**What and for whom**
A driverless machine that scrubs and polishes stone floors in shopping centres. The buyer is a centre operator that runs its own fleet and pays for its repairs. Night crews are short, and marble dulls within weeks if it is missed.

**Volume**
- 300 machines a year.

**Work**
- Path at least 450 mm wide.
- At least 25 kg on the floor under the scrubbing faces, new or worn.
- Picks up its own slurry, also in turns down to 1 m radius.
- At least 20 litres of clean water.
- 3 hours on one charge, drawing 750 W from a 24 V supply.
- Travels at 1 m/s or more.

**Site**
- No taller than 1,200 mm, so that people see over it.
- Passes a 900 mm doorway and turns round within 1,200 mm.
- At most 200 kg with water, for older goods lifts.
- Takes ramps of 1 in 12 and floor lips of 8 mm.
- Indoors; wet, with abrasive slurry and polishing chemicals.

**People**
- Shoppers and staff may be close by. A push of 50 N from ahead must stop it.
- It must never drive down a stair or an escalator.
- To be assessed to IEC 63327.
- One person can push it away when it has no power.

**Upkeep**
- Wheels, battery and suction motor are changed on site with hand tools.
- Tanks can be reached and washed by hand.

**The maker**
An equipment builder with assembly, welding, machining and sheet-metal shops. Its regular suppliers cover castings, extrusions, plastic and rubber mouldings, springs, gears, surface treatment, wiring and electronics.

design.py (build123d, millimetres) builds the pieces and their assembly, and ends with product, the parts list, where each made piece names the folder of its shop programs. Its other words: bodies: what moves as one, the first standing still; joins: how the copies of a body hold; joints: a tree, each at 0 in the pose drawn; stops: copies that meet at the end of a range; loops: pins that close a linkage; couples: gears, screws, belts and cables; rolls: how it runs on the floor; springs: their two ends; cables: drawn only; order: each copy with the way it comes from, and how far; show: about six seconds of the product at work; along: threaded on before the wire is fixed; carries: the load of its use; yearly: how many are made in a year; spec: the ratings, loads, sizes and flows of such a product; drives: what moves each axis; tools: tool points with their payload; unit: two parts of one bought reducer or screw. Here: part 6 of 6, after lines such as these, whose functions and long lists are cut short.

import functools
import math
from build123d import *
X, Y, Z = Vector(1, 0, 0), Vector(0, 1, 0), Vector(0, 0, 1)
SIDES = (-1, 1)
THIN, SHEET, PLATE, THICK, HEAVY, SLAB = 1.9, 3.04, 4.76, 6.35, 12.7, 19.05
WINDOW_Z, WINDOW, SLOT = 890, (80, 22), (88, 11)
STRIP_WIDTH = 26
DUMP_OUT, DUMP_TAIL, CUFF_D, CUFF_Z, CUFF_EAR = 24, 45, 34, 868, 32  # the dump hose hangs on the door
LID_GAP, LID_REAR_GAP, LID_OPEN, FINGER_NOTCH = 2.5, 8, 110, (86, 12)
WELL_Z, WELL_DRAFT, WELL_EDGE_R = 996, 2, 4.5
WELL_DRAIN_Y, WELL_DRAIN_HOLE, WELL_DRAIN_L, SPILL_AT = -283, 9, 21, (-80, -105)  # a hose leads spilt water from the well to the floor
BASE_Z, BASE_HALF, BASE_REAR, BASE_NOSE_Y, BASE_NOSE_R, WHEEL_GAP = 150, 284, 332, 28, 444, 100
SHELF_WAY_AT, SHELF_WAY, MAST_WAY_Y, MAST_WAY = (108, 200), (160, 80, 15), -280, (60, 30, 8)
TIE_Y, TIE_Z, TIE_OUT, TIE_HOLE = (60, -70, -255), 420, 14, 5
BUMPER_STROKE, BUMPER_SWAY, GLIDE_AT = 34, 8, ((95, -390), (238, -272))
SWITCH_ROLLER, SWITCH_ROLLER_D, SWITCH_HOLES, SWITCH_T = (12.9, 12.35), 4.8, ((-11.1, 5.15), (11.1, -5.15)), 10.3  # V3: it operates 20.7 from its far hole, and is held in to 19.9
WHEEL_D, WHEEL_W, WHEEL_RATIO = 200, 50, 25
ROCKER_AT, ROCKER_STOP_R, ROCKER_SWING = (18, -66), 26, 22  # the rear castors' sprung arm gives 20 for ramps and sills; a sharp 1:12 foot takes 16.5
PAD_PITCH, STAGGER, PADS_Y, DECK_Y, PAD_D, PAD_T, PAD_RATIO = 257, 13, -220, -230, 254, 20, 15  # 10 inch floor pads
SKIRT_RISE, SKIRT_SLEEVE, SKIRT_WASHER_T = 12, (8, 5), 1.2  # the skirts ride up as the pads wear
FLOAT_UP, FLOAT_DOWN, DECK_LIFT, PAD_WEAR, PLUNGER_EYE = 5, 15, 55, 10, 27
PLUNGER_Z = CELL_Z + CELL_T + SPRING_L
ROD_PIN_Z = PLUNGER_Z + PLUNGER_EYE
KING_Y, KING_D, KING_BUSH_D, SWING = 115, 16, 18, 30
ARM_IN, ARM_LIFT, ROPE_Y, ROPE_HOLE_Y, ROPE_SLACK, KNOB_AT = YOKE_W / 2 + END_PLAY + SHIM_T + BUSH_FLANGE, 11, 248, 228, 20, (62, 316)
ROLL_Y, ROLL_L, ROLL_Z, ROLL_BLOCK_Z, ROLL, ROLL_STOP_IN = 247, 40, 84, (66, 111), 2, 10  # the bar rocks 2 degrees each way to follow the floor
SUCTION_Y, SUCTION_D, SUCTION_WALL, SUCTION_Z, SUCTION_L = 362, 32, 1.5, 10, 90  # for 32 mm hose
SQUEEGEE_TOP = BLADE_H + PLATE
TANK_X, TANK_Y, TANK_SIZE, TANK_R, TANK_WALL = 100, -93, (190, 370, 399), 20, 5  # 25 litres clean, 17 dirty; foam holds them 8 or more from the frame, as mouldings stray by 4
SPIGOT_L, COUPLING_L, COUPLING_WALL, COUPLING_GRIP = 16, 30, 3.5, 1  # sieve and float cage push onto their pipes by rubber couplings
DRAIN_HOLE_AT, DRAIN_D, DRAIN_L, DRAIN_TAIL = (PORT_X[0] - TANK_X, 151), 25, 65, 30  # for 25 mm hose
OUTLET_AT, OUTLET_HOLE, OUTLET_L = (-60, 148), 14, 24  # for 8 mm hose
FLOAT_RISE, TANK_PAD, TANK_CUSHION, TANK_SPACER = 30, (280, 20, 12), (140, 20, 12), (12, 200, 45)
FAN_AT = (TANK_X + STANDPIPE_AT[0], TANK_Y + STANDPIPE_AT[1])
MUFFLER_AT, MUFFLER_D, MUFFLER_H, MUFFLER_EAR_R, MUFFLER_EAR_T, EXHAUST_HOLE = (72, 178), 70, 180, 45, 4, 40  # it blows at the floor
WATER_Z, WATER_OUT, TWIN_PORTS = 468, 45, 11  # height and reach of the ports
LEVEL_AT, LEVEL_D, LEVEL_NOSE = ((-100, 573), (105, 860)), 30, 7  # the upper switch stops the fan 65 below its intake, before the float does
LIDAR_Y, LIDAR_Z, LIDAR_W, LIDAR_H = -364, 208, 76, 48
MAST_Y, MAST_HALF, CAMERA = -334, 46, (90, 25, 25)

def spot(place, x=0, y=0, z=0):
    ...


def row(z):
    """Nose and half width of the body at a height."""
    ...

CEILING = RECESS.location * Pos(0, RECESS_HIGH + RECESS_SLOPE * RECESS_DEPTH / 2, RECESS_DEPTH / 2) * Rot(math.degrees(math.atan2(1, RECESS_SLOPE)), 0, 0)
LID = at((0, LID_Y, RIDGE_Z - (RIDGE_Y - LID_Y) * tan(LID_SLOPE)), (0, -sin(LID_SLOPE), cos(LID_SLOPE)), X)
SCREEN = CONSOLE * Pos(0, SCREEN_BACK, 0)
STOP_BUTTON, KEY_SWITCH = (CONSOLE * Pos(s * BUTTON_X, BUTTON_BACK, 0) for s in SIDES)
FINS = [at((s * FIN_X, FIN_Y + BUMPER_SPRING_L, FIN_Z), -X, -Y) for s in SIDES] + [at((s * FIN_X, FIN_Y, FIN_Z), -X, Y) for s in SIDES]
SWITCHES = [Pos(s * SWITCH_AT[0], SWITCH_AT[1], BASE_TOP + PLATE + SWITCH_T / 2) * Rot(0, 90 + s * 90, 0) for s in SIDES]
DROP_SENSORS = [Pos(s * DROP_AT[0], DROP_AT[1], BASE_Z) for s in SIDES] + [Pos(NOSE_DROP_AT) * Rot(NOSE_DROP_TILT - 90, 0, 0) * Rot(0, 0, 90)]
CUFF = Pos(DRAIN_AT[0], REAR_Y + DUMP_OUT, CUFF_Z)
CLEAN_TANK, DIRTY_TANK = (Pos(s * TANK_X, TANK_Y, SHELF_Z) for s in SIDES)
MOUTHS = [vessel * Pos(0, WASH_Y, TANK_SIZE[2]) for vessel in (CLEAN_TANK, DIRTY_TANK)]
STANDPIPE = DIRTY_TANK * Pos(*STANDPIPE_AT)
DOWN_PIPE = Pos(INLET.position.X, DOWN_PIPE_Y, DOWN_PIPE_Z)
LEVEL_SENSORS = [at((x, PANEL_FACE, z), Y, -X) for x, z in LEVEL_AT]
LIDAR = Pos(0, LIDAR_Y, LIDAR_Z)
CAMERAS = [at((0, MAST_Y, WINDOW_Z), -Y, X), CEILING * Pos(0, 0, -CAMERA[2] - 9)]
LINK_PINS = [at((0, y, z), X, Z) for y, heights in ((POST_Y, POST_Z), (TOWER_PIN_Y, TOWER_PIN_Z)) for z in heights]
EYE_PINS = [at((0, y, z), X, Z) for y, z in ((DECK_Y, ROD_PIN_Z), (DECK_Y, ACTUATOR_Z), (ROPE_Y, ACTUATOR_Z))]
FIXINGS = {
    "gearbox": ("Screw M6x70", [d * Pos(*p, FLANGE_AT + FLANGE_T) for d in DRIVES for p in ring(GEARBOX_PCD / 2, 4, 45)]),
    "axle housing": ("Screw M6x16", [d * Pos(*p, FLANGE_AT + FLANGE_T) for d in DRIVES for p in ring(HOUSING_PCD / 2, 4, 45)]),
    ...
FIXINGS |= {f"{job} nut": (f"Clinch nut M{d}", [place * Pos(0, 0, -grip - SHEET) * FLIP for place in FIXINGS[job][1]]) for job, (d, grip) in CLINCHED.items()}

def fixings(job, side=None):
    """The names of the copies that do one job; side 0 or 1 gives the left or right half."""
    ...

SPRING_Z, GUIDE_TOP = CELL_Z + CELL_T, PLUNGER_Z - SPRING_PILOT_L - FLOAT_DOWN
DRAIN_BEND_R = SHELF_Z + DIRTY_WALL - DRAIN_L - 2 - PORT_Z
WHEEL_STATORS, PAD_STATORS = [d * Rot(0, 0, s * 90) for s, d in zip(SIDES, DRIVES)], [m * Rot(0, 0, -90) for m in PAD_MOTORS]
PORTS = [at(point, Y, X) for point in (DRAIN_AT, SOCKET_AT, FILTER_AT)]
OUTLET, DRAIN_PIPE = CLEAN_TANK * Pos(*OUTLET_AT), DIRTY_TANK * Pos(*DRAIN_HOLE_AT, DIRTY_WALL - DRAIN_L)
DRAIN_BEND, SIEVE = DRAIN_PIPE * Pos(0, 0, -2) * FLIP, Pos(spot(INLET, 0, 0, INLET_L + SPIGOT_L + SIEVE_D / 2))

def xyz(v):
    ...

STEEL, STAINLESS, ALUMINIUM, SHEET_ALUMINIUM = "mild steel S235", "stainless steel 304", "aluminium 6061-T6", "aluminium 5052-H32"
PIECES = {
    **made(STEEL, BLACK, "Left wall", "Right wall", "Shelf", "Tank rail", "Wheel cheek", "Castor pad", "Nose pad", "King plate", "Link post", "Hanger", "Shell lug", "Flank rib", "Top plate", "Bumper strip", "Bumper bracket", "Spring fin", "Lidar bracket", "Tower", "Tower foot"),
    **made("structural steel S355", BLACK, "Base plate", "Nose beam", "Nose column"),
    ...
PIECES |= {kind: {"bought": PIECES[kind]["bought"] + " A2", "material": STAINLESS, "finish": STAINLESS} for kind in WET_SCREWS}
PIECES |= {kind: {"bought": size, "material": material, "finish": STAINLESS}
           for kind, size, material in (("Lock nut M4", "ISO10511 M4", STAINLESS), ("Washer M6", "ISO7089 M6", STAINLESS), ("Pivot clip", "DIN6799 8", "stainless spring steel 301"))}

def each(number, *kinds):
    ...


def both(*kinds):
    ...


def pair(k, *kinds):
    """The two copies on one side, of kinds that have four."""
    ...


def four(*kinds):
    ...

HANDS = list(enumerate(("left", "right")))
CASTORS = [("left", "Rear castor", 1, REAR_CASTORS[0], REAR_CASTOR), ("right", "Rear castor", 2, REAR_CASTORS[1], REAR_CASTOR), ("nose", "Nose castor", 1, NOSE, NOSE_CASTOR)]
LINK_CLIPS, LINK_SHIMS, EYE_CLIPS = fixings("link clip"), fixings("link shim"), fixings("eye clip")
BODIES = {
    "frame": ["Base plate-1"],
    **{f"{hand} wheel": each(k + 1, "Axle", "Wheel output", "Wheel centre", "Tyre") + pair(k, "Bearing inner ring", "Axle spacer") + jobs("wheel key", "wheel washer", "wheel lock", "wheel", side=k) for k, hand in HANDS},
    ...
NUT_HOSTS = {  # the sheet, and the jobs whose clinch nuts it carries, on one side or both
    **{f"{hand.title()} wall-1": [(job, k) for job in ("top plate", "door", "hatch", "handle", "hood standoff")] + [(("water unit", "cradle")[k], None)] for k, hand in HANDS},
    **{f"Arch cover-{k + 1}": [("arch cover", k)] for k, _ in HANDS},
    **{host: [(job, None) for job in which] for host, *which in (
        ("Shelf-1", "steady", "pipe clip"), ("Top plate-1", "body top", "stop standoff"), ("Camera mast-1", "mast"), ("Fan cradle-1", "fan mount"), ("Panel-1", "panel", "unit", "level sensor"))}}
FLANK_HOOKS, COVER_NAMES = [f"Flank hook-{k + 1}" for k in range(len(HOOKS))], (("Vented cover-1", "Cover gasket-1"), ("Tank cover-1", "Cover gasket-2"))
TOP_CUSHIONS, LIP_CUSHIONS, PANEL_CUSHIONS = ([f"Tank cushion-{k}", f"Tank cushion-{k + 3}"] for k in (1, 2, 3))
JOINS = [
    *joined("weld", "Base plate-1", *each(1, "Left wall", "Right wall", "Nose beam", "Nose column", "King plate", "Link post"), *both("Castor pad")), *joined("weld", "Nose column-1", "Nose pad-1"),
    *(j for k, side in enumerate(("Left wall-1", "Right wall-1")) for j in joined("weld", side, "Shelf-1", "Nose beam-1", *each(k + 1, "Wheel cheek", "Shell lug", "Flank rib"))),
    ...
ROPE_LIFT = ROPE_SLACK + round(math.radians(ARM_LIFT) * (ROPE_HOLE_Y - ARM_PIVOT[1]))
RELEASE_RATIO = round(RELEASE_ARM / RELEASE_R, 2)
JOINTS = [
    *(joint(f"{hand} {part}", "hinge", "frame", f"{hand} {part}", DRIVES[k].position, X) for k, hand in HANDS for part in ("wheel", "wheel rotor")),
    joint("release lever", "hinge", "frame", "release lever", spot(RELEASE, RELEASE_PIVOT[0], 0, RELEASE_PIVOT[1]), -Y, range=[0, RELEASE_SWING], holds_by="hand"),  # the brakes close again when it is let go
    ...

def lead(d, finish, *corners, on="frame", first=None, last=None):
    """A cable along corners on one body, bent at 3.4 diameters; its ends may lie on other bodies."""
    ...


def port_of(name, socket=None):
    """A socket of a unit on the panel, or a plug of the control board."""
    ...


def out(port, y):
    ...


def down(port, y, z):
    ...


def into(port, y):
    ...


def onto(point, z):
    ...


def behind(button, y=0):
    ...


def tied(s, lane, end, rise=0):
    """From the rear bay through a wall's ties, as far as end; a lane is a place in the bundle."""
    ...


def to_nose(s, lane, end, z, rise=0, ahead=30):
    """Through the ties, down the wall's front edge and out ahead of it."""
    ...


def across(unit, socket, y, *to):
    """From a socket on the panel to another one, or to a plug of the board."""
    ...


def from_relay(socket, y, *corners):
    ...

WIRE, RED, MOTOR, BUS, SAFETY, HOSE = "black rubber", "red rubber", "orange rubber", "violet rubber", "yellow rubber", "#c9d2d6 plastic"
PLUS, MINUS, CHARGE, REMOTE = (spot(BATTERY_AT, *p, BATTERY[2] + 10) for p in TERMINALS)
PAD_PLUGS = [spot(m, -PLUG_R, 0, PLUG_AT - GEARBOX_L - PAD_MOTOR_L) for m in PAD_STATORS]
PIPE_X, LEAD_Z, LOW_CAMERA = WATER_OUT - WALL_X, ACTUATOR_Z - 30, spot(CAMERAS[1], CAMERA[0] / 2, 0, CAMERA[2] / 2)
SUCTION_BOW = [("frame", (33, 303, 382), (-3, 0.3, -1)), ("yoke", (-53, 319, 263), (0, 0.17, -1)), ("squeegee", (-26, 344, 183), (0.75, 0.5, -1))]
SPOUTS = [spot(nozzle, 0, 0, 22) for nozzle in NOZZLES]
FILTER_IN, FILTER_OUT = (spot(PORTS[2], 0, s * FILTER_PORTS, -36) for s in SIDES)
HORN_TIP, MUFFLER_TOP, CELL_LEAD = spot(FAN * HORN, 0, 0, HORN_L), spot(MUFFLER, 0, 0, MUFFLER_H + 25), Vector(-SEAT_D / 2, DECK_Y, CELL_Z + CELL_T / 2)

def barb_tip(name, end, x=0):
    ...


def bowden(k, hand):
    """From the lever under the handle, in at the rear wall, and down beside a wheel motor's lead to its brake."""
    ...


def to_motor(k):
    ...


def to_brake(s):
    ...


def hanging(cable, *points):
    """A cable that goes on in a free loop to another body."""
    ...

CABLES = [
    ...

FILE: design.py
    lead(7, RED, *across("Distribution block", "wheels", 192, "Wheel driver", "supply")),
    lead(7, WIRE, *across("Distribution block", "wheels minus", 204, "Wheel driver", "minus")),
    lead(7, RED, *across("Distribution block", "pads", 184, "Pad driver", "supply")),
    lead(7, WIRE, *across("Distribution block", "pads minus", 164, "Pad driver", "minus")),
    lead(6, RED, *down(port_of("Distribution block", "fan"), 200, 425), (112, 90, 425), (97, FAN_AT[1] + 29.4, 425)),
    lead(5, RED, *across("Distribution block", "board", 181, "Supply")),
    lead(5, RED, *across("Distribution block", "converter", 168, "Converter", "in")),
    lead(4, RED, *across("Distribution block", "relay", 176, "Safety relay", "supply")),
    lead(5, RED, *across("Converter", "out", 173, "Computer", "supply")),
    lead(9, MOTOR, *down(port_of("Wheel driver", "left"), 215, 425), (-184, 190, 425), *to_motor(0)),
    lead(9, MOTOR, *down(port_of("Wheel driver", "right"), 200, 500), (-54, 136, 414), (184, 136, 414), *to_motor(1)),
    lead(4, WIRE, *across("Wheel driver", "brakes", 250, "Brake relay", "in")),
    lead(4, WIRE, *out(port_of("Brake relay", "left"), 222), (-85, 222, 600), (-85, 222, 436), (-171, 236, 436), *to_brake(-1)),
    lead(4, WIRE, *out(port_of("Brake relay", "right"), 234), (172, 234, 600), (172, 234, 436), *to_brake(1)),
    hanging(lead(9, MOTOR, *down(port_of("Pad driver", "left"), 175, 515), *tied(-1, "pad", TIE_Y[1] - 8)), ("deck", PAD_PLUGS[0], PAD_STATORS[0].x_axis.direction)),
    hanging(lead(9, MOTOR, *down(port_of("Pad driver", "right"), 178, 438), *tied(1, "pad", TIE_Y[2] - 8)), ("deck", PAD_PLUGS[1], PAD_STATORS[1].x_axis.direction)),
    lead(5, WIRE, *down(port_of("Deck actuator"), 213, LEAD_Z), (-71, DECK_Y - 20, LEAD_Z), (-20, DECK_Y - 20, LEAD_Z), last="deck actuator"),
    lead(5, WIRE, *down(port_of("Squeegee actuator"), ROPE_Y - 20, LEAD_Z), (-20, ROPE_Y - 20, LEAD_Z)),
    hanging(lead(4, WIRE, *down(port_of("Deck load"), 190, 512), (-40, 100, 500), (-40, -150, 500), (-40, -150, 420)),
            *lead(4, WIRE, (-66, DECK_Y, 270), (-66, DECK_Y, CELL_LEAD.Z), CELL_LEAD, on="deck")["through"]),
    lead(4, WIRE, *down(port_of("Pump"), 172, 660), (-131, 172, 620), (-131, 172, 526), (-123, -130, 526), *onto(Vector(PIPE_X, -130, WATER_Z + 28), 526)),
    lead(4, WIRE, *down(port_of("Valve"), 172, 535), (-139, -190, 535), *onto(Vector(PIPE_X, -232, WATER_Z + 20), 535)),
    lead(4, WIRE, *down(port_of("Fan"), 172, 490), (20, 130, 490), (20, 40, 435), (FAN_AT[0], 10, 435), (FAN_AT[0], FAN_AT[1] + 42, 435)),
    lead(4, BUS, *across("Wheel driver", "bus in", 160, "Drives")),
    lead(4, BUS, *across("Wheel driver", "bus out", 158, "Pad driver", "bus in")),
    lead(4, BUS, *across("Computer", "bus", 172, "Computer")),
    lead(4, WIRE, *out(port_of("Key"), 205), (-39, 205, 935), *behind(KEY_SWITCH, -13)),
    lead(4, WIRE, *onto(REMOTE, 440)[::-1], (130, 150, 440), (180, 215, 432), (180, 230, 480), (180, 230, 870), *behind(KEY_SWITCH, 13)),
    lead(4, SAFETY, *from_relay("signal", 170, (-36, 783)), *into(port_of("Stop"), 170)),
    lead(4, SAFETY, *across("Safety relay", "watchdog", 178, "Watchdog")),
    lead(5, SAFETY, *from_relay("button", 218, (25, 920)), (-120, 210, 920), *behind(STOP_BUTTON)),
    lead(4, SAFETY, *from_relay("reset", 212, (40, 936)), *behind(KEY_SWITCH)),
    lead(4, SAFETY, *from_relay("charger", 232, (-40, 700), (-40, 500)), spot(PORTS[1], 8, 0, -70), spot(PORTS[1], 8, 0, -36)),
    lead(4, SAFETY, *across("Safety relay", "coil", 240, "Contactor", "coil")),
    lead(4, SAFETY, *across("Safety relay", "precharge coil", 248, "Precharge contactor", "coil")),
    lead(3, SAFETY, *across("Safety relay", "precharge relay", 190, "Precharge relay", "coil")),
    lead(4, SAFETY, *across("Safety relay", "brake relay", 182, "Brake relay", "coil")),
    lead(4, SAFETY, *across("Safety relay", "wheel sto", 177, "Wheel driver", "sto")),
    lead(4, SAFETY, *across("Safety relay", "pad sto", 178, "Pad driver", "sto")),
    lead(4, SAFETY, *across("Safety relay", "speed", 234, "Wheel driver", "speed")),
    lead(3, WIRE, *from_relay("left bumper", 168, (-35, 685), (-35, 482)), *to_nose(-1, "bumper", -277, 187), *onto(SWITCHES[0].position + Z * SWITCH_T / 2, 187)),
    lead(3, WIRE, *from_relay("left drop", 172, (-43, 690), (-43, 490)), *to_nose(-1, "drop", -269, 182), *onto(DROP_SENSORS[0].position, 182)),
    lead(3, WIRE, *from_relay("nose drop", 186, (-33, 720), (-33, 545)), *to_nose(-1, "top", -282, 245), (-120, -345, 245), spot(DROP_SENSORS[2], 0, 0, 40), DROP_SENSORS[2].position),
    lead(3, WIRE, *from_relay("right bumper", 166, (56, 640), (140, 620), (140, 510)), *to_nose(1, "bumper", -277, 187, 30), *onto(SWITCHES[1].position + Z * SWITCH_T / 2, 187)),
    lead(3, WIRE, *from_relay("right drop", 171, (62, 648), (145, 628), (145, 495)), *to_nose(1, "drop", -269, 182, 30), *onto(DROP_SENSORS[1].position, 182)),
    lead(4, WIRE, *down(port_of("Light"), 190, 963), (-17, 60, 967), (-17, row(967)[0] + STRIP_WIDTH + 2.3, 967)),
    lead(5, WIRE, *down(port_of("Computer", "camera"), 176, 978), (-12, 50, 978), (-12, MAST_WAY_Y, 978), (-12, MAST_WAY_Y, 915), (-70, -305, WINDOW_Z), (-70, MAST_Y - 12, WINDOW_Z), (-CAMERA[0] / 2, MAST_Y - 12, WINDOW_Z)),
    lead(5, WIRE, *down(port_of("Computer", "low camera"), 176, 970), (12, 70, 970), (12, MAST_WAY_Y, 970), (12, MAST_WAY_Y, 820), (72, -310, LOW_CAMERA.Z), LOW_CAMERA + X * 27, LOW_CAMERA),
    lead(6, WIRE, *out(port_of("Computer", "screen"), 180), spot(SCREEN, -55, 15, -60), spot(SCREEN, -55, 15, -24)),
    lead(3, WIRE, *across("Computer", "speaker", 166, "Speaker", "in")),
    lead(3, WIRE, *out(port_of("Recovery level"), 240), (LEVEL_AT[1][0], 240, 794), *into(spot(LEVEL_SENSORS[1], 0, 0, 12), 160)),
    lead(3, WIRE, *out(port_of("Clean level"), 150), (-190, 150, 760), (-190, 150, LEVEL_AT[0][1]), *into(spot(LEVEL_SENSORS[0], 0, 0, 12), 150)),
    lead(6, "#9a9aa6 plastic", *down(port_of("Computer", "lidar"), 230, 522), (-100, 186, 522), (130, 190, 522), *to_nose(1, "top", -306, 182, 55, 35), (160, -384, 182), (125, -398, 182), (84, -372, 182),
         (84, -336, 182), (84, -336, LIDAR_Z + 20), spot(LIDAR, LIDAR_W / 2, 28, 20)),  # it rises behind the lidar's field
    *(bowden(k, hand) for k, hand in HANDS),
    lead(10, HOSE, spot(OUTLET, 0, 0, -OUTLET_L), (PIPE_X, OUTLET.position.Y, FILTER_IN.Z), (PIPE_X, 200, FILTER_IN.Z), FILTER_IN - Y * 35, FILTER_IN),
    lead(10, HOSE, FILTER_OUT, FILTER_OUT - Y * 35, (PIPE_X, 200, FILTER_OUT.Z), (PIPE_X, 40, FILTER_OUT.Z), (PIPE_X, -30, WATER_Z), barb_tip("Pump", 1)),
    lead(10, HOSE, barb_tip("Pump", -1), barb_tip("Valve", 1)),
    *(hanging(lead(10, HOSE, barb_tip("Valve", -1, s * TWIN_PORTS), (PIPE_X + s * TWIN_PORTS, y, WATER_Z), (s * 85, y, WATER_Z), (s * 85, y, 415)), ("deck", spout + Z * 160, -Z), ("deck", spout, -Z))
      for s, y, spout in zip(SIDES, (-316, -302), SPOUTS)),
    lead(10, HOSE, (0, WELL_DRAIN_Y, WELL_Z - WELL_DRAIN_L), (0, WELL_DRAIN_Y, 700), (-45, -302, 630), (-45, -302, 510), (SPILL_AT[0] - 20, SPILL_AT[1], 480), (*SPILL_AT, 380), (*SPILL_AT, BASE_Z - 10)),
    lead(30, WIRE, spot(DRAIN_BEND, 0, -DRAIN_BEND_R - DRAIN_TAIL, DRAIN_BEND_R), spot(PORTS[0], 0, 0, -44)),
    lead(30, WIRE, spot(PORTS[0], 0, -DUMP_TAIL, DUMP_OUT), spot(CUFF, 0, 0, -35)),
    lead(38, WIRE, HORN_TIP, (*MUFFLER_AT, HORN_TIP.Z), MUFFLER_TOP),
    hanging({"d": 38, "finish": WIRE, "through": []}, ("frame", DOWN_PIPE.position, -Z), *((body, point, Vector(way).normalized()) for body, point, way in SUCTION_BOW),
            ("squeegee", (0, SUCTION_Y, SUCTION_Z + SUCTION_L), -Z)),
    lead(3, STAINLESS, (0, ROPE_Y, ROD_PIN_Z - 9), (0, ROPE_HOLE_Y, SQUEEGEE_TOP + PLATE), first="squeegee rod", last="squeegee arm"),  # 20 longer than drawn, so that the squeegee swings and follows the floor
]


# Order of assembly

def put(names, way=None, travel=None, **more):
    step = {"put": [names] if isinstance(names, str) else list(names), **more}
    return step if way is None else {**step, "from": xyz(way), "travel": travel}


def fit(*which, side=None, way=Z, travel=None):
    """Steps that bring in the fixings of some jobs, each along its own axis."""
    steps = []
    for job in which:
        kind, group = FIXINGS[job]
        length, ways = kind.split("x")[-1], {}
        for name, place in zip(fixings(job), group):
            if name in fixings(job, side):
                ways.setdefault(tuple(xyz(spot(place, *way) - place.position)), []).append(name)
        steps += [put(names, axis, travel or (int(length) + 2 if length.isdigit() else 20)) for axis, names in ways.items()]
    return steps


def group(name, *steps):
    return {"group": name, "steps": list(steps)}


def clinch(host):
    """Steps that start with a sheet and press in its nuts."""
    return [put(host), *(step for job, side in NUT_HOSTS[host] for step in fit(f"{job} nut", side=side, travel=3))]


def axis(place):
    return place.z_axis.direction


def drive_steps(k, hand):
    n, outward = k + 1, SIDES[k] * X
    rings = [each(2 * k + j, "Bearing inner ring", "Bearing outer ring") for j in (1, 2)]
    return [
        group(f"{hand} axle", put(f"Axle-{n}"), put(rings[0], outward, 90), put(f"Axle spacer-{2 * k + 1}", outward, 80), put(rings[1], outward, 65)),
        group(f"{hand} drive", put(f"Axle housing-{n}"), put(f"@{hand} axle", -outward, 120), put(f"Circlip-{n}", -outward, 35), put(f"Shaft seal-{n}", outward, 48), put(f"Axle spacer-{2 * k + 2}", outward, 50),
              put(each(n, "Wheel gearbox", "Wheel output", "Wheel stator", "Wheel rotor", "Brake", "Release ring", "Encoder"), -outward, 30), *fit("gearbox", side=k), *fit("wheel key", side=k, travel=6)),
        put(f"@{hand} drive", outward, 215), *fit("axle housing", side=k)]


def wheel_steps(k, hand):
    n, outward = k + 1, SIDES[k] * X
    return [put(each(n, "Wheel centre", "Tyre"), outward, 80), *fit("wheel washer", "wheel lock", "wheel", side=k),
            group(f"{hand} arch cover", *clinch(f"Arch cover-{n}")), put(f"@{hand} arch cover", -Z, 105), *fit("arch cover", side=k)]


def disc_steps(k, hand):
    n = k + 1
    return [group(f"{hand} disc", put(f"Drive plate-{n}"), *fit("disc mount", side=k), put(f"Pad holder-{n}", -Z, 10), *fit("holder", side=k), put(each(n, "Hook sheet", "Pad"), -Z, 10)), put(f"@{hand} disc", -Z, 70)]


def clips(names):
    return put(names, -Z, 12)


ORDER = [
    put("Base plate-1"), put(["Nose column-1", "King plate-1", *both("Castor pad", "Spring fin")], -Z, 10), put("Nose pad-1", -Z, 10), put(each(1, "Link post", "Nose beam"), Z, 10),
    *(group(f"{hand} wall", *clinch(f"{hand.title()} wall-1")) for _, hand in HANDS),
    group("upper frame", *clinch("Shelf-1"), put(four("Hanger"), -Z, 10), put(both("Tank rail"), Z, 10), *(put(f"@{hand} wall", SIDES[k] * X, 40) for k, hand in HANDS)), put("@upper frame", Z, 10),
    *(put(each(k + 1, "Wheel cheek", "Shell lug", "Flank rib"), SIDES[k] * X, 10) for k, _ in HANDS), *fit("grommet", "lead sleeve", "tie", travel=10), put(both("Shelf edge guard"), Z, 6),
    *(step for k, hand in HANDS for step in drive_steps(k, hand)),
    put(both("Rear castor plate", "Rear castor fork", "Rear castor arm", "Rear castor wheel"), -Z, 10), *fit("rear castor"),
    put(each(1, "Nose castor plate", "Nose castor fork", "Nose castor wheel"), -Z, 10),
    *(put(name, path=[[0, 0, -14], [math.copysign(30, place.position.X), 0, 0]]) for name, place in zip(fixings("nose castor"), FIXINGS["nose castor"][1])),
    *(put(name, path=[[28, 0, 0], [0, -230, 0]]) for name in ("Pump-1", "Valve-1")), *fit("water unit", travel=90),
    *(step for k, name in enumerate(("lower link", "upper link")) for step in (
        group(name, put(f"Link-{k + 1}"), *fit("link bush", side=k, travel=8)), put("@" + name, path=[[0, 0, 25], [0, -60, 0]]), put(LINK_SHIMS[2 * k:2 * k + 2], Y, 25),
        put(f"Link pin-{k + 1}", X, 120), clips(LINK_CLIPS[2 * k:2 * k + 2]))),
    *(group(f"{hand} hub", put(f"Hub-{k + 1}"), *fit("drive pin", side=k), *fit("magnet", side=k, way=-Z)) for k, hand in HANDS),
    group("tower", put("Tower foot-1"), put("Tower-1", Z, 10)),
    group("deck", put("Deck plate-1"), put(both("Guard"), -Z, 10), put(both("Skirt"), -Z, 30), *fit("skirt sleeve", "skirt washer", "skirt", "skirt nut"), put(both("Nozzle"), Z, 10),
          put(both("Pad gearbox", "Pad output", "Pad stator", "Pad rotor"), Z, 45), *fit("pad motor"), *fit("pad key", travel=6), *(put(f"@{hand} hub", -Z, 40) for _, hand in HANDS), *fit("hub cone", "hub lock", "hub"),
          put("@tower", Z, 10), *fit("tower"), put("Spring guide-1", Z, 15), put("Load cell-1", Z, 105), put("Spring-1", Z, 105), put("Plunger-1", Z, 145), *fit("plunger washer", "plunger lock", "plunger"),
          put(each(1, "Actuator case", "Actuator rod"), Z, 25), put("Eye pin-1", X, 40), clips(EYE_CLIPS[:2])),
    put("@deck", -Z, 450), put(LINK_SHIMS[4:], path=[[0, 0, 30], [0, -60, 0]]), put(pair(1, "Link pin"), path=[[120, 0, 0], [0, 0, 40], [0, -80, 0]]), clips(LINK_CLIPS[4:]), put("Eye pin-2", -X, 40), clips(EYE_CLIPS[2:4]),
    put("Battery tray-1", Z, 10), put("Battery strap-1", path=[[0, 0, 8], [0, 60, 0]]), *(put(fixings("battery", k), path=[[0, 0, 30], [0, 150, 0], [-40 * SIDES[k], 0, 0], [0, 240, 0]]) for k, _ in HANDS),
    group("yoke", put("Yoke-1"), *fit("king bush"), put("Stop pin-1", Z, 16)), put("@yoke", -Z, 15), put("King pin-1", -Z, 90), *fit("king pin"),
    group("roll block", put("Roll block-1"), *fit("roll bush"), put("Roll stop-1", Y, 16), put("Roll pin-1", -Y, 50), put("Bar carrier-1", Y, 15), *fit("roll lock", "roll pin")),
    group("arm", put("Squeegee arm-1"), *fit("arm bush", travel=8), put("@roll block", Y, 60), *fit("pitch washer", "pitch")),
    put("@arm", -Z, 35), put(fixings("arm shim"), -Y, 25), put("Arm pin-1", X, 68), clips(fixings("arm clip")),
    group("clean tank", put("Clean tank-1"), put("Outlet-1", -Z, 10)),
    group("standpipe", put("Standpipe foot-1"), put("Standpipe-1", Z, 25)),
    group("recovery tank", put("Recovery tank-1"), put("@standpipe", -Z, 345), put("Drain pipe-1", -Z, 10), put("Inlet pipe-1", Y, 250),
          put("Elbow-1", Y, 10), put("Down pipe-1", -Z, 10)),
    group("panel", *clinch("Panel-1"), *fit("board standoff", way=-Z), put("Control board-1", Y, 10), *fit("board"),
          put(both("Motor driver") + each(1, "Computer", "Converter", "Safety relay", "Distribution block", "Main fuse", "Contactor", "Precharge contactor", "Precharge relay", "Brake relay", "Speaker"), Y, 10),
          put(both("Level sensor"), Y, 15), *fit("unit", "level sensor"), put(PANEL_CUSHIONS, -Y, 10)),
    put("@panel", path=[[0, 45, 0], [0, 0, 420]]), put(both("Panel shim"), Y, 25), *fit("panel"), put("Pipe clip-1", Y, 10), *fit("pipe clip"),
    *(put(f"Tank pad-{k + 1}", -SIDES[k] * X, 10) for k, _ in HANDS), put(LIP_CUSHIONS, Y, 10), put("Tank spacer-1", Z, 10), put("@clean tank", Z, 460), put("@recovery tank", Z, 540),
    group("drain", put("Drain bend-1"), put("Drain clip-1", Z, 16)), put("@drain", -Z, 20),
    group("mast", *clinch("Camera mast-1")),
    group("top", *clinch("Top plate-1"), put(["Top edge guard-1", *both("Wash edge guard")], Z, 6), put(TOP_CUSHIONS, -Z, 5), put("@mast", -Z, 10), *fit("mast"), put("Camera-1", -Y, 10), put("Camera-2", spot(CAMERAS[1], 0, 0, 1) - CAMERAS[1].position, 30), *fit("camera")),
    put("@top", Z, 260), *fit("top plate"), *fit("hood standoff", "stop standoff", travel=12),
    put(both("Drop sensor"), -Z, 10), *fit("drop sensor"), put(both("Bumper spring"), -Y, 20),
    group("bumper", put("Bumper strip-1"), put(both("Bumper bracket") + pair(1, "Spring fin"), Y, 20), put("Bumper facing-1", -Y, 20), put(four("Glide washer"), Z, 5)), put("@bumper", -Y, 100),
    put(four("Bumper glide"), Z, 12), *fit("glide sleeve", "bumper"), put(both("Switch plate"), Z, 12), *fit("switch washer", "switch plate"), put(both("Bumper switch"), Z, 12), *fit("bumper switch"),
    put("Apron-1", Z, 10), *fit("apron"),
    group("lidar", put("Lidar bracket-1"), put("Lidar-1", -Y, 10), *fit("lidar"), put("Drop sensor-3", -axis(DROP_SENSORS[2]), 10), *fit("nose sensor")), put("@lidar", Z, 10), *fit("lidar bracket", travel=20),
    group("top rib", put("Top rib-1"), *fit("rib insert", travel=10)), group("low rib", put("Low rib-1"), *fit("low insert", travel=10)),
    group("front", put("Front shell-1"), put("@low rib", Y, 30), put("Upper pane-1", Y, 30), put("@top rib", Y, 30), put("Lower pane-1", -axis(CEILING), 5), put("Trim-1", -Y, 30)),
    put("@front", -Y, 300), *fit("low rib", travel=220),
    group("strip", put("Light strip-1"), put("Light tape-1", Y, 20)), put("@strip", Z, 10), *fit("strip"),
    group("rear body", put("Rear body-1"), *(put(FLANK_HOOKS[3 * k:3 * k + 3], -SIDES[k] * X, 10) for k, _ in HANDS),
          put(each(1, "Drain elbow", "Charge socket", "Filter"), Y, 50), put(each(3, "Port nut") + both("Port nut"), -Y, 45), put("Body grommet-1", Y, 8)),
    put("@rear body", Y, 620), *fit("foot sleeve", way=-Z), *fit("body washer", travel=5), *fit("body top", "body foot"),
    put("Handle-1", Y, 10), *fit("handle"), put(each(1, "Release clamp", "Release lever"), -Z, 35), put("Release cap-1", Z, 15), *fit("release"),
    group("hood rib", put("Hood rib-1"), *fit("hood insert", travel=10)),
    group("hood", put("Hood-1"), put("@hood rib", -Z, 15), put("Well drain-1", Z, 25), put(both("Wash seal"), Z, 8), put("Screen seal-1", axis(SCREEN), 5), put("Screen-1", axis(SCREEN), 30), *fit("screen"),
          put(each(1, "Stop button", "Stop head", "Key switch"), axis(SCREEN), 15), put(each(1, "Stop nut", "Key nut"), -axis(SCREEN), 15), put(each(1, "Stop contacts", "Key contacts"), -axis(SCREEN), 5)),
    put("@hood", Z, 60), put(each(1, "Left lid bracket", "Right lid bracket") + both("Lid stop"), Z, 15), *fit("hood"), put(fixings("hood rib"), path=[[0, 0, -200], [0, 150, 0]]),
    # What wears or fouls goes in last, the way that it comes out for service: through the tank's mouth, the arches and the hatch
    group("float", put(each(1, "Float cage", "Float")), put("Float coupling-1", -Z, 20)), put("@float", Z, 185),
    group("sieve", put("Sieve-1"), put("Sieve coupling-1", Y, 20)), put("@sieve", path=[[0, -COUPLING_L / 2 - 2, 0], [0, 0, 195]]),
    *(step for k, hand in HANDS for step in wheel_steps(k, hand)),
    group("fan", *clinch("Fan cradle-1"), *fit("fan mount"), put("Vacuum motor-1", Z, 65), *fit("fan"), put("Fan gasket-1", Z, 10)),
    put("@fan", path=[[0, 0, -12], [-75, 0, 0], [0, 215, 0], [0, 0, -30], [0, 45, 0], [0, 0, -85], [0, 300, 0]]),
    put(fixings("cradle"), path=[[-16, 0, 0], [0, 300, 0], [0, 0, -120], [-50, 0, 0], [0, 260, 0]]),
    put("Battery-1", Y, 430), put("Battery stop-1", Y, 260), *fit("battery stop"),
    put("Muffler-1", path=[[0, 0, 16], [0, 230, 0]]), put(fixings("muffler"), path=[[0, 0, 230], [0, 250, 0]]),
    put(each(2, "Actuator case", "Actuator rod"), path=[[0, 0, -70], [0, 170, 0]]), put("Eye pin-3", path=[[-40, 0, 0], [0, 0, -130], [0, 130, 0]]), clips(EYE_CLIPS[4:]), put("Actuator steady-1", path=[[0, 0, -110], [0, 130, 0]]), *fit("steady"),
    put("Battery hatch-1", Y, 20), *fit("hatch"),
    group("door", put("Rear door-1"), put("Door seal-1", -Y, 5), put(both("Louvre"), Y, 10), put("Cuff clip-1", Y, 10), *fit("louvre", "louvre nut", "cuff clip", "cuff clip nut")),
    put("@door", path=[[0, 7, 0], [480, 0, 0]]), *fit("door"), put("Dump cuff-1", Y, 30),
    *(step for k, hand in HANDS for step in (group(f"{hand} cover", put(COVER_NAMES[k][0]), put(COVER_NAMES[k][1], -Z, 30), put(f"Star knob-{k + 3}", Z, 22)), put(f"@{hand} cover", Z, 30))),
    *(step for k, hand in HANDS for step in (
        group(f"{hand} pivot", put(f"Lid pivot-{k + 1}"), *(put(name, SIDES[k] * X, 25) for name in (f"Wave washer-{k + 1}", fixings("lid washer")[2 + k], f"Lid ear-{k + 1}", fixings("lid washer")[k]))),
        put(f"@{hand} pivot", -SIDES[k] * X, 14))),
    *fit("lid nut", travel=10), put("Lid-1", axis(LID), 15),
    *(step for k, hand in HANDS for step in disc_steps(k, hand)),
    group("bar", put("Squeegee bar-1"), *fit("band insert", travel=10)),
    group("squeegee", put("Squeegee plate-1"), put("Suction tube-1", Z, 50), *fit("knob nut", travel=5), put("@bar", -Z, 50), *fit("squeegee bar"),
          put("Rear blade-1", -Z, 55), put("Rear band-1", -Z, 45), *fit("rear band"), put("Front blade-1", -Z, 55), put("Front band-1", -Z, 45), *fit("front band"),
          put(both("Roller"), Z, 10), put(both("Roller axle"), Z, 70), *fit("trail shim"), *(put(each(k + 1, kind), SIDES[k] * X, 30) for k, _ in HANDS for kind in ("Trail wheel", "Trail axle")), *fit("roller nut", travel=10)),
    put("@squeegee", Y, 120), put(both("Star knob"), Z, 22),
]

product = {
    "name": "Autonomous floor cleaning robot",
    "yearly": 300,
    "pieces": PIECES,
    "bodies": BODIES,
    "joins": JOINS,
    "joints": JOINTS,
    "loops": [{"between": ["upper link", "deck"], "at": xyz(LINK_PINS[3].position), "axis": [1, 0, 0]}, {"between": ["deck rod", "plunger"], "at": xyz(EYE_PINS[0].position), "axis": [1, 0, 0]}],
    "stops": [{"joint": "deck float", "at": -FLOAT_UP, "between": [*fixings("plunger washer"), "Deck plate-1"]}, {"joint": "deck float", "at": FLOAT_DOWN, "between": ["Plunger-1", "Spring guide-1"]},
              *({"joint": "squeegee swing", "at": s * SWING, "between": ["Stop pin-1", "King plate-1"]} for s in SIDES),
              *({"joint": f"{hand} castor arm", "at": end, "between": each(k + 1, "Rear castor arm", "Rear castor fork")} for k, hand in HANDS for end in (0, ROCKER_SWING)),
              *({"joint": "squeegee roll", "at": s * ROLL, "between": ["Bar carrier-1", "Roll stop-1"]} for s in SIDES),
              *({"joint": "bumper", "at": end, "between": ["Bumper glide-1", "Base plate-1"]} for end in (0, BUMPER_STROKE)),
              *({"joint": f"{hand} skirt", "at": end, "between": [f"Skirt-{k + 1}", fixings("skirt sleeve", k)[0]]} for k, hand in HANDS for end in (0, SKIRT_RISE)),
              {"joint": "lid", "at": 0, "between": ["Lid-1", "Lid stop-1"]}, {"joint": "lid", "at": LID_OPEN, "between": ["Lid-1", "Right lid bracket-1"]}],
    "couples": [*({"follows": f"{hand} {part} rotor", "drive": f"{hand} {part}", "ratio": ratio, "between": each(k + 1, f"{part.title()} rotor", f"{part.title()} output"), "unit": True}
                  for k, hand in HANDS for part, ratio in (("wheel", WHEEL_RATIO), ("pad", PAD_RATIO))),
                *({"follows": f"{hand} release", "drive": "release lever", "ratio": RELEASE_RATIO, "cable": True} for _, hand in HANDS),
                {"follows": "squeegee tilt", "drive": "squeegee lift", "ratio": round(ARM_LIFT / ROPE_LIFT, 3), "cable": True}],  # a mean: the first 20 only take up the rope's slack
    "springs": [{"copy": "Spring-1", "from": ["deck", [0, DECK_Y, SPRING_Z]], "to": ["plunger", [0, DECK_Y, PLUNGER_Z]]},
                *({"copy": f"Bumper spring-{k + 1}", "from": ["bumper", xyz(FINS[k + 2].position)], "to": ["frame", xyz(FINS[k].position)]} for k, _ in HANDS)],
    "rolls": {"along": [0, -1, 0], "wheels": [*([f"{hand} wheel", f"Tyre-{k + 1}"] for k, hand in HANDS), *([f"{hand} castor wheel", f"{kind} wheel-{n}"] for hand, kind, n, *_ in CASTORS)]},

    "drives": [*({"joint": f"{hand} wheel", "by": each(k + 1, "Wheel stator", "Wheel rotor"), "rated": 15, "peak": 30, "speed": 630, "brake": True} for k, hand in HANDS),
               *({"joint": f"{hand} pad", "by": each(k + 1, "Pad stator", "Pad rotor"), "rated": 8, "peak": 16, "speed": 1200} for k, hand in HANDS),
               *({"joint": name, "by": each(k + 1, "Actuator case", "Actuator rod"), "rated": 1000, "peak": 1200, "speed": 10, "brake": True} for k, name in enumerate(("deck lift", "squeegee lift")))],  # the actuators' brake is their self-locking screw
    "tools": [{"on": "Clean tank-1", "at": xyz(spot(CLEAN_TANK, 0, 0, TANK_SIZE[2] / 2)), "payload_kg": 26}],
    "carries": [{"on": ["Clean tank-1"], "newtons": 260}, {"on": ["Recovery tank-1"], "newtons": 220}],
    "cables": CABLES,
    "order": ORDER,
    "show": [{"move": {"roll": 500, "left pad": 900, "right pad": -900, "deck lift": 0, "deck float": 0}, "seconds": 1.6, "steady": True},
             {"move": {"roll": 800, "left pad": 1440, "right pad": -1440, "squeegee swing": SWING - 5, "deck float": 0}, "seconds": 1, "steady": True},
             {"move": {"roll": 1100, "left pad": 1980, "right pad": -1980, "squeegee swing": 0, "deck float": 0}, "seconds": 1, "steady": True},
             {"move": {"deck lift": DECK_LIFT, "deck float": -FLOAT_UP, "squeegee lift": ROPE_LIFT}, "seconds": 1.2},
             {"move": {"lid": LID_OPEN, "deck float": -FLOAT_UP}, "seconds": 0.8}, {"move": {"lid": 0, "deck lift": 0, "deck float": 0, "squeegee lift": 0}, "seconds": 1}],
    "spec": {"grams": 140000, "size": [None, None, 1080], "volts": 24, "watts": 750, "run_hours": 3,  # scrubbing with suction: pads 330 W, fan 300, traction 60, pump and electronics 60; 2250 of the battery's 2560 Wh
             "flows": [{"of": "water", "bar": 0.05, "in": xyz(spot(MOUTHS[0], 0, 0, 5)), "out": xyz(spot(OUTLET, 0, 0, 3 - OUTLET_L)), "bore": 4},
                       {"of": "air", "bar": 0.1, "in": xyz(spot(DOWN_PIPE, 0, 0, 5)), "out": xyz(spot(STANDPIPE, 0, 0, -3)), "open": {"float": 0}, "shut": {"float": FLOAT_RISE}, "bore": 16}]},
}
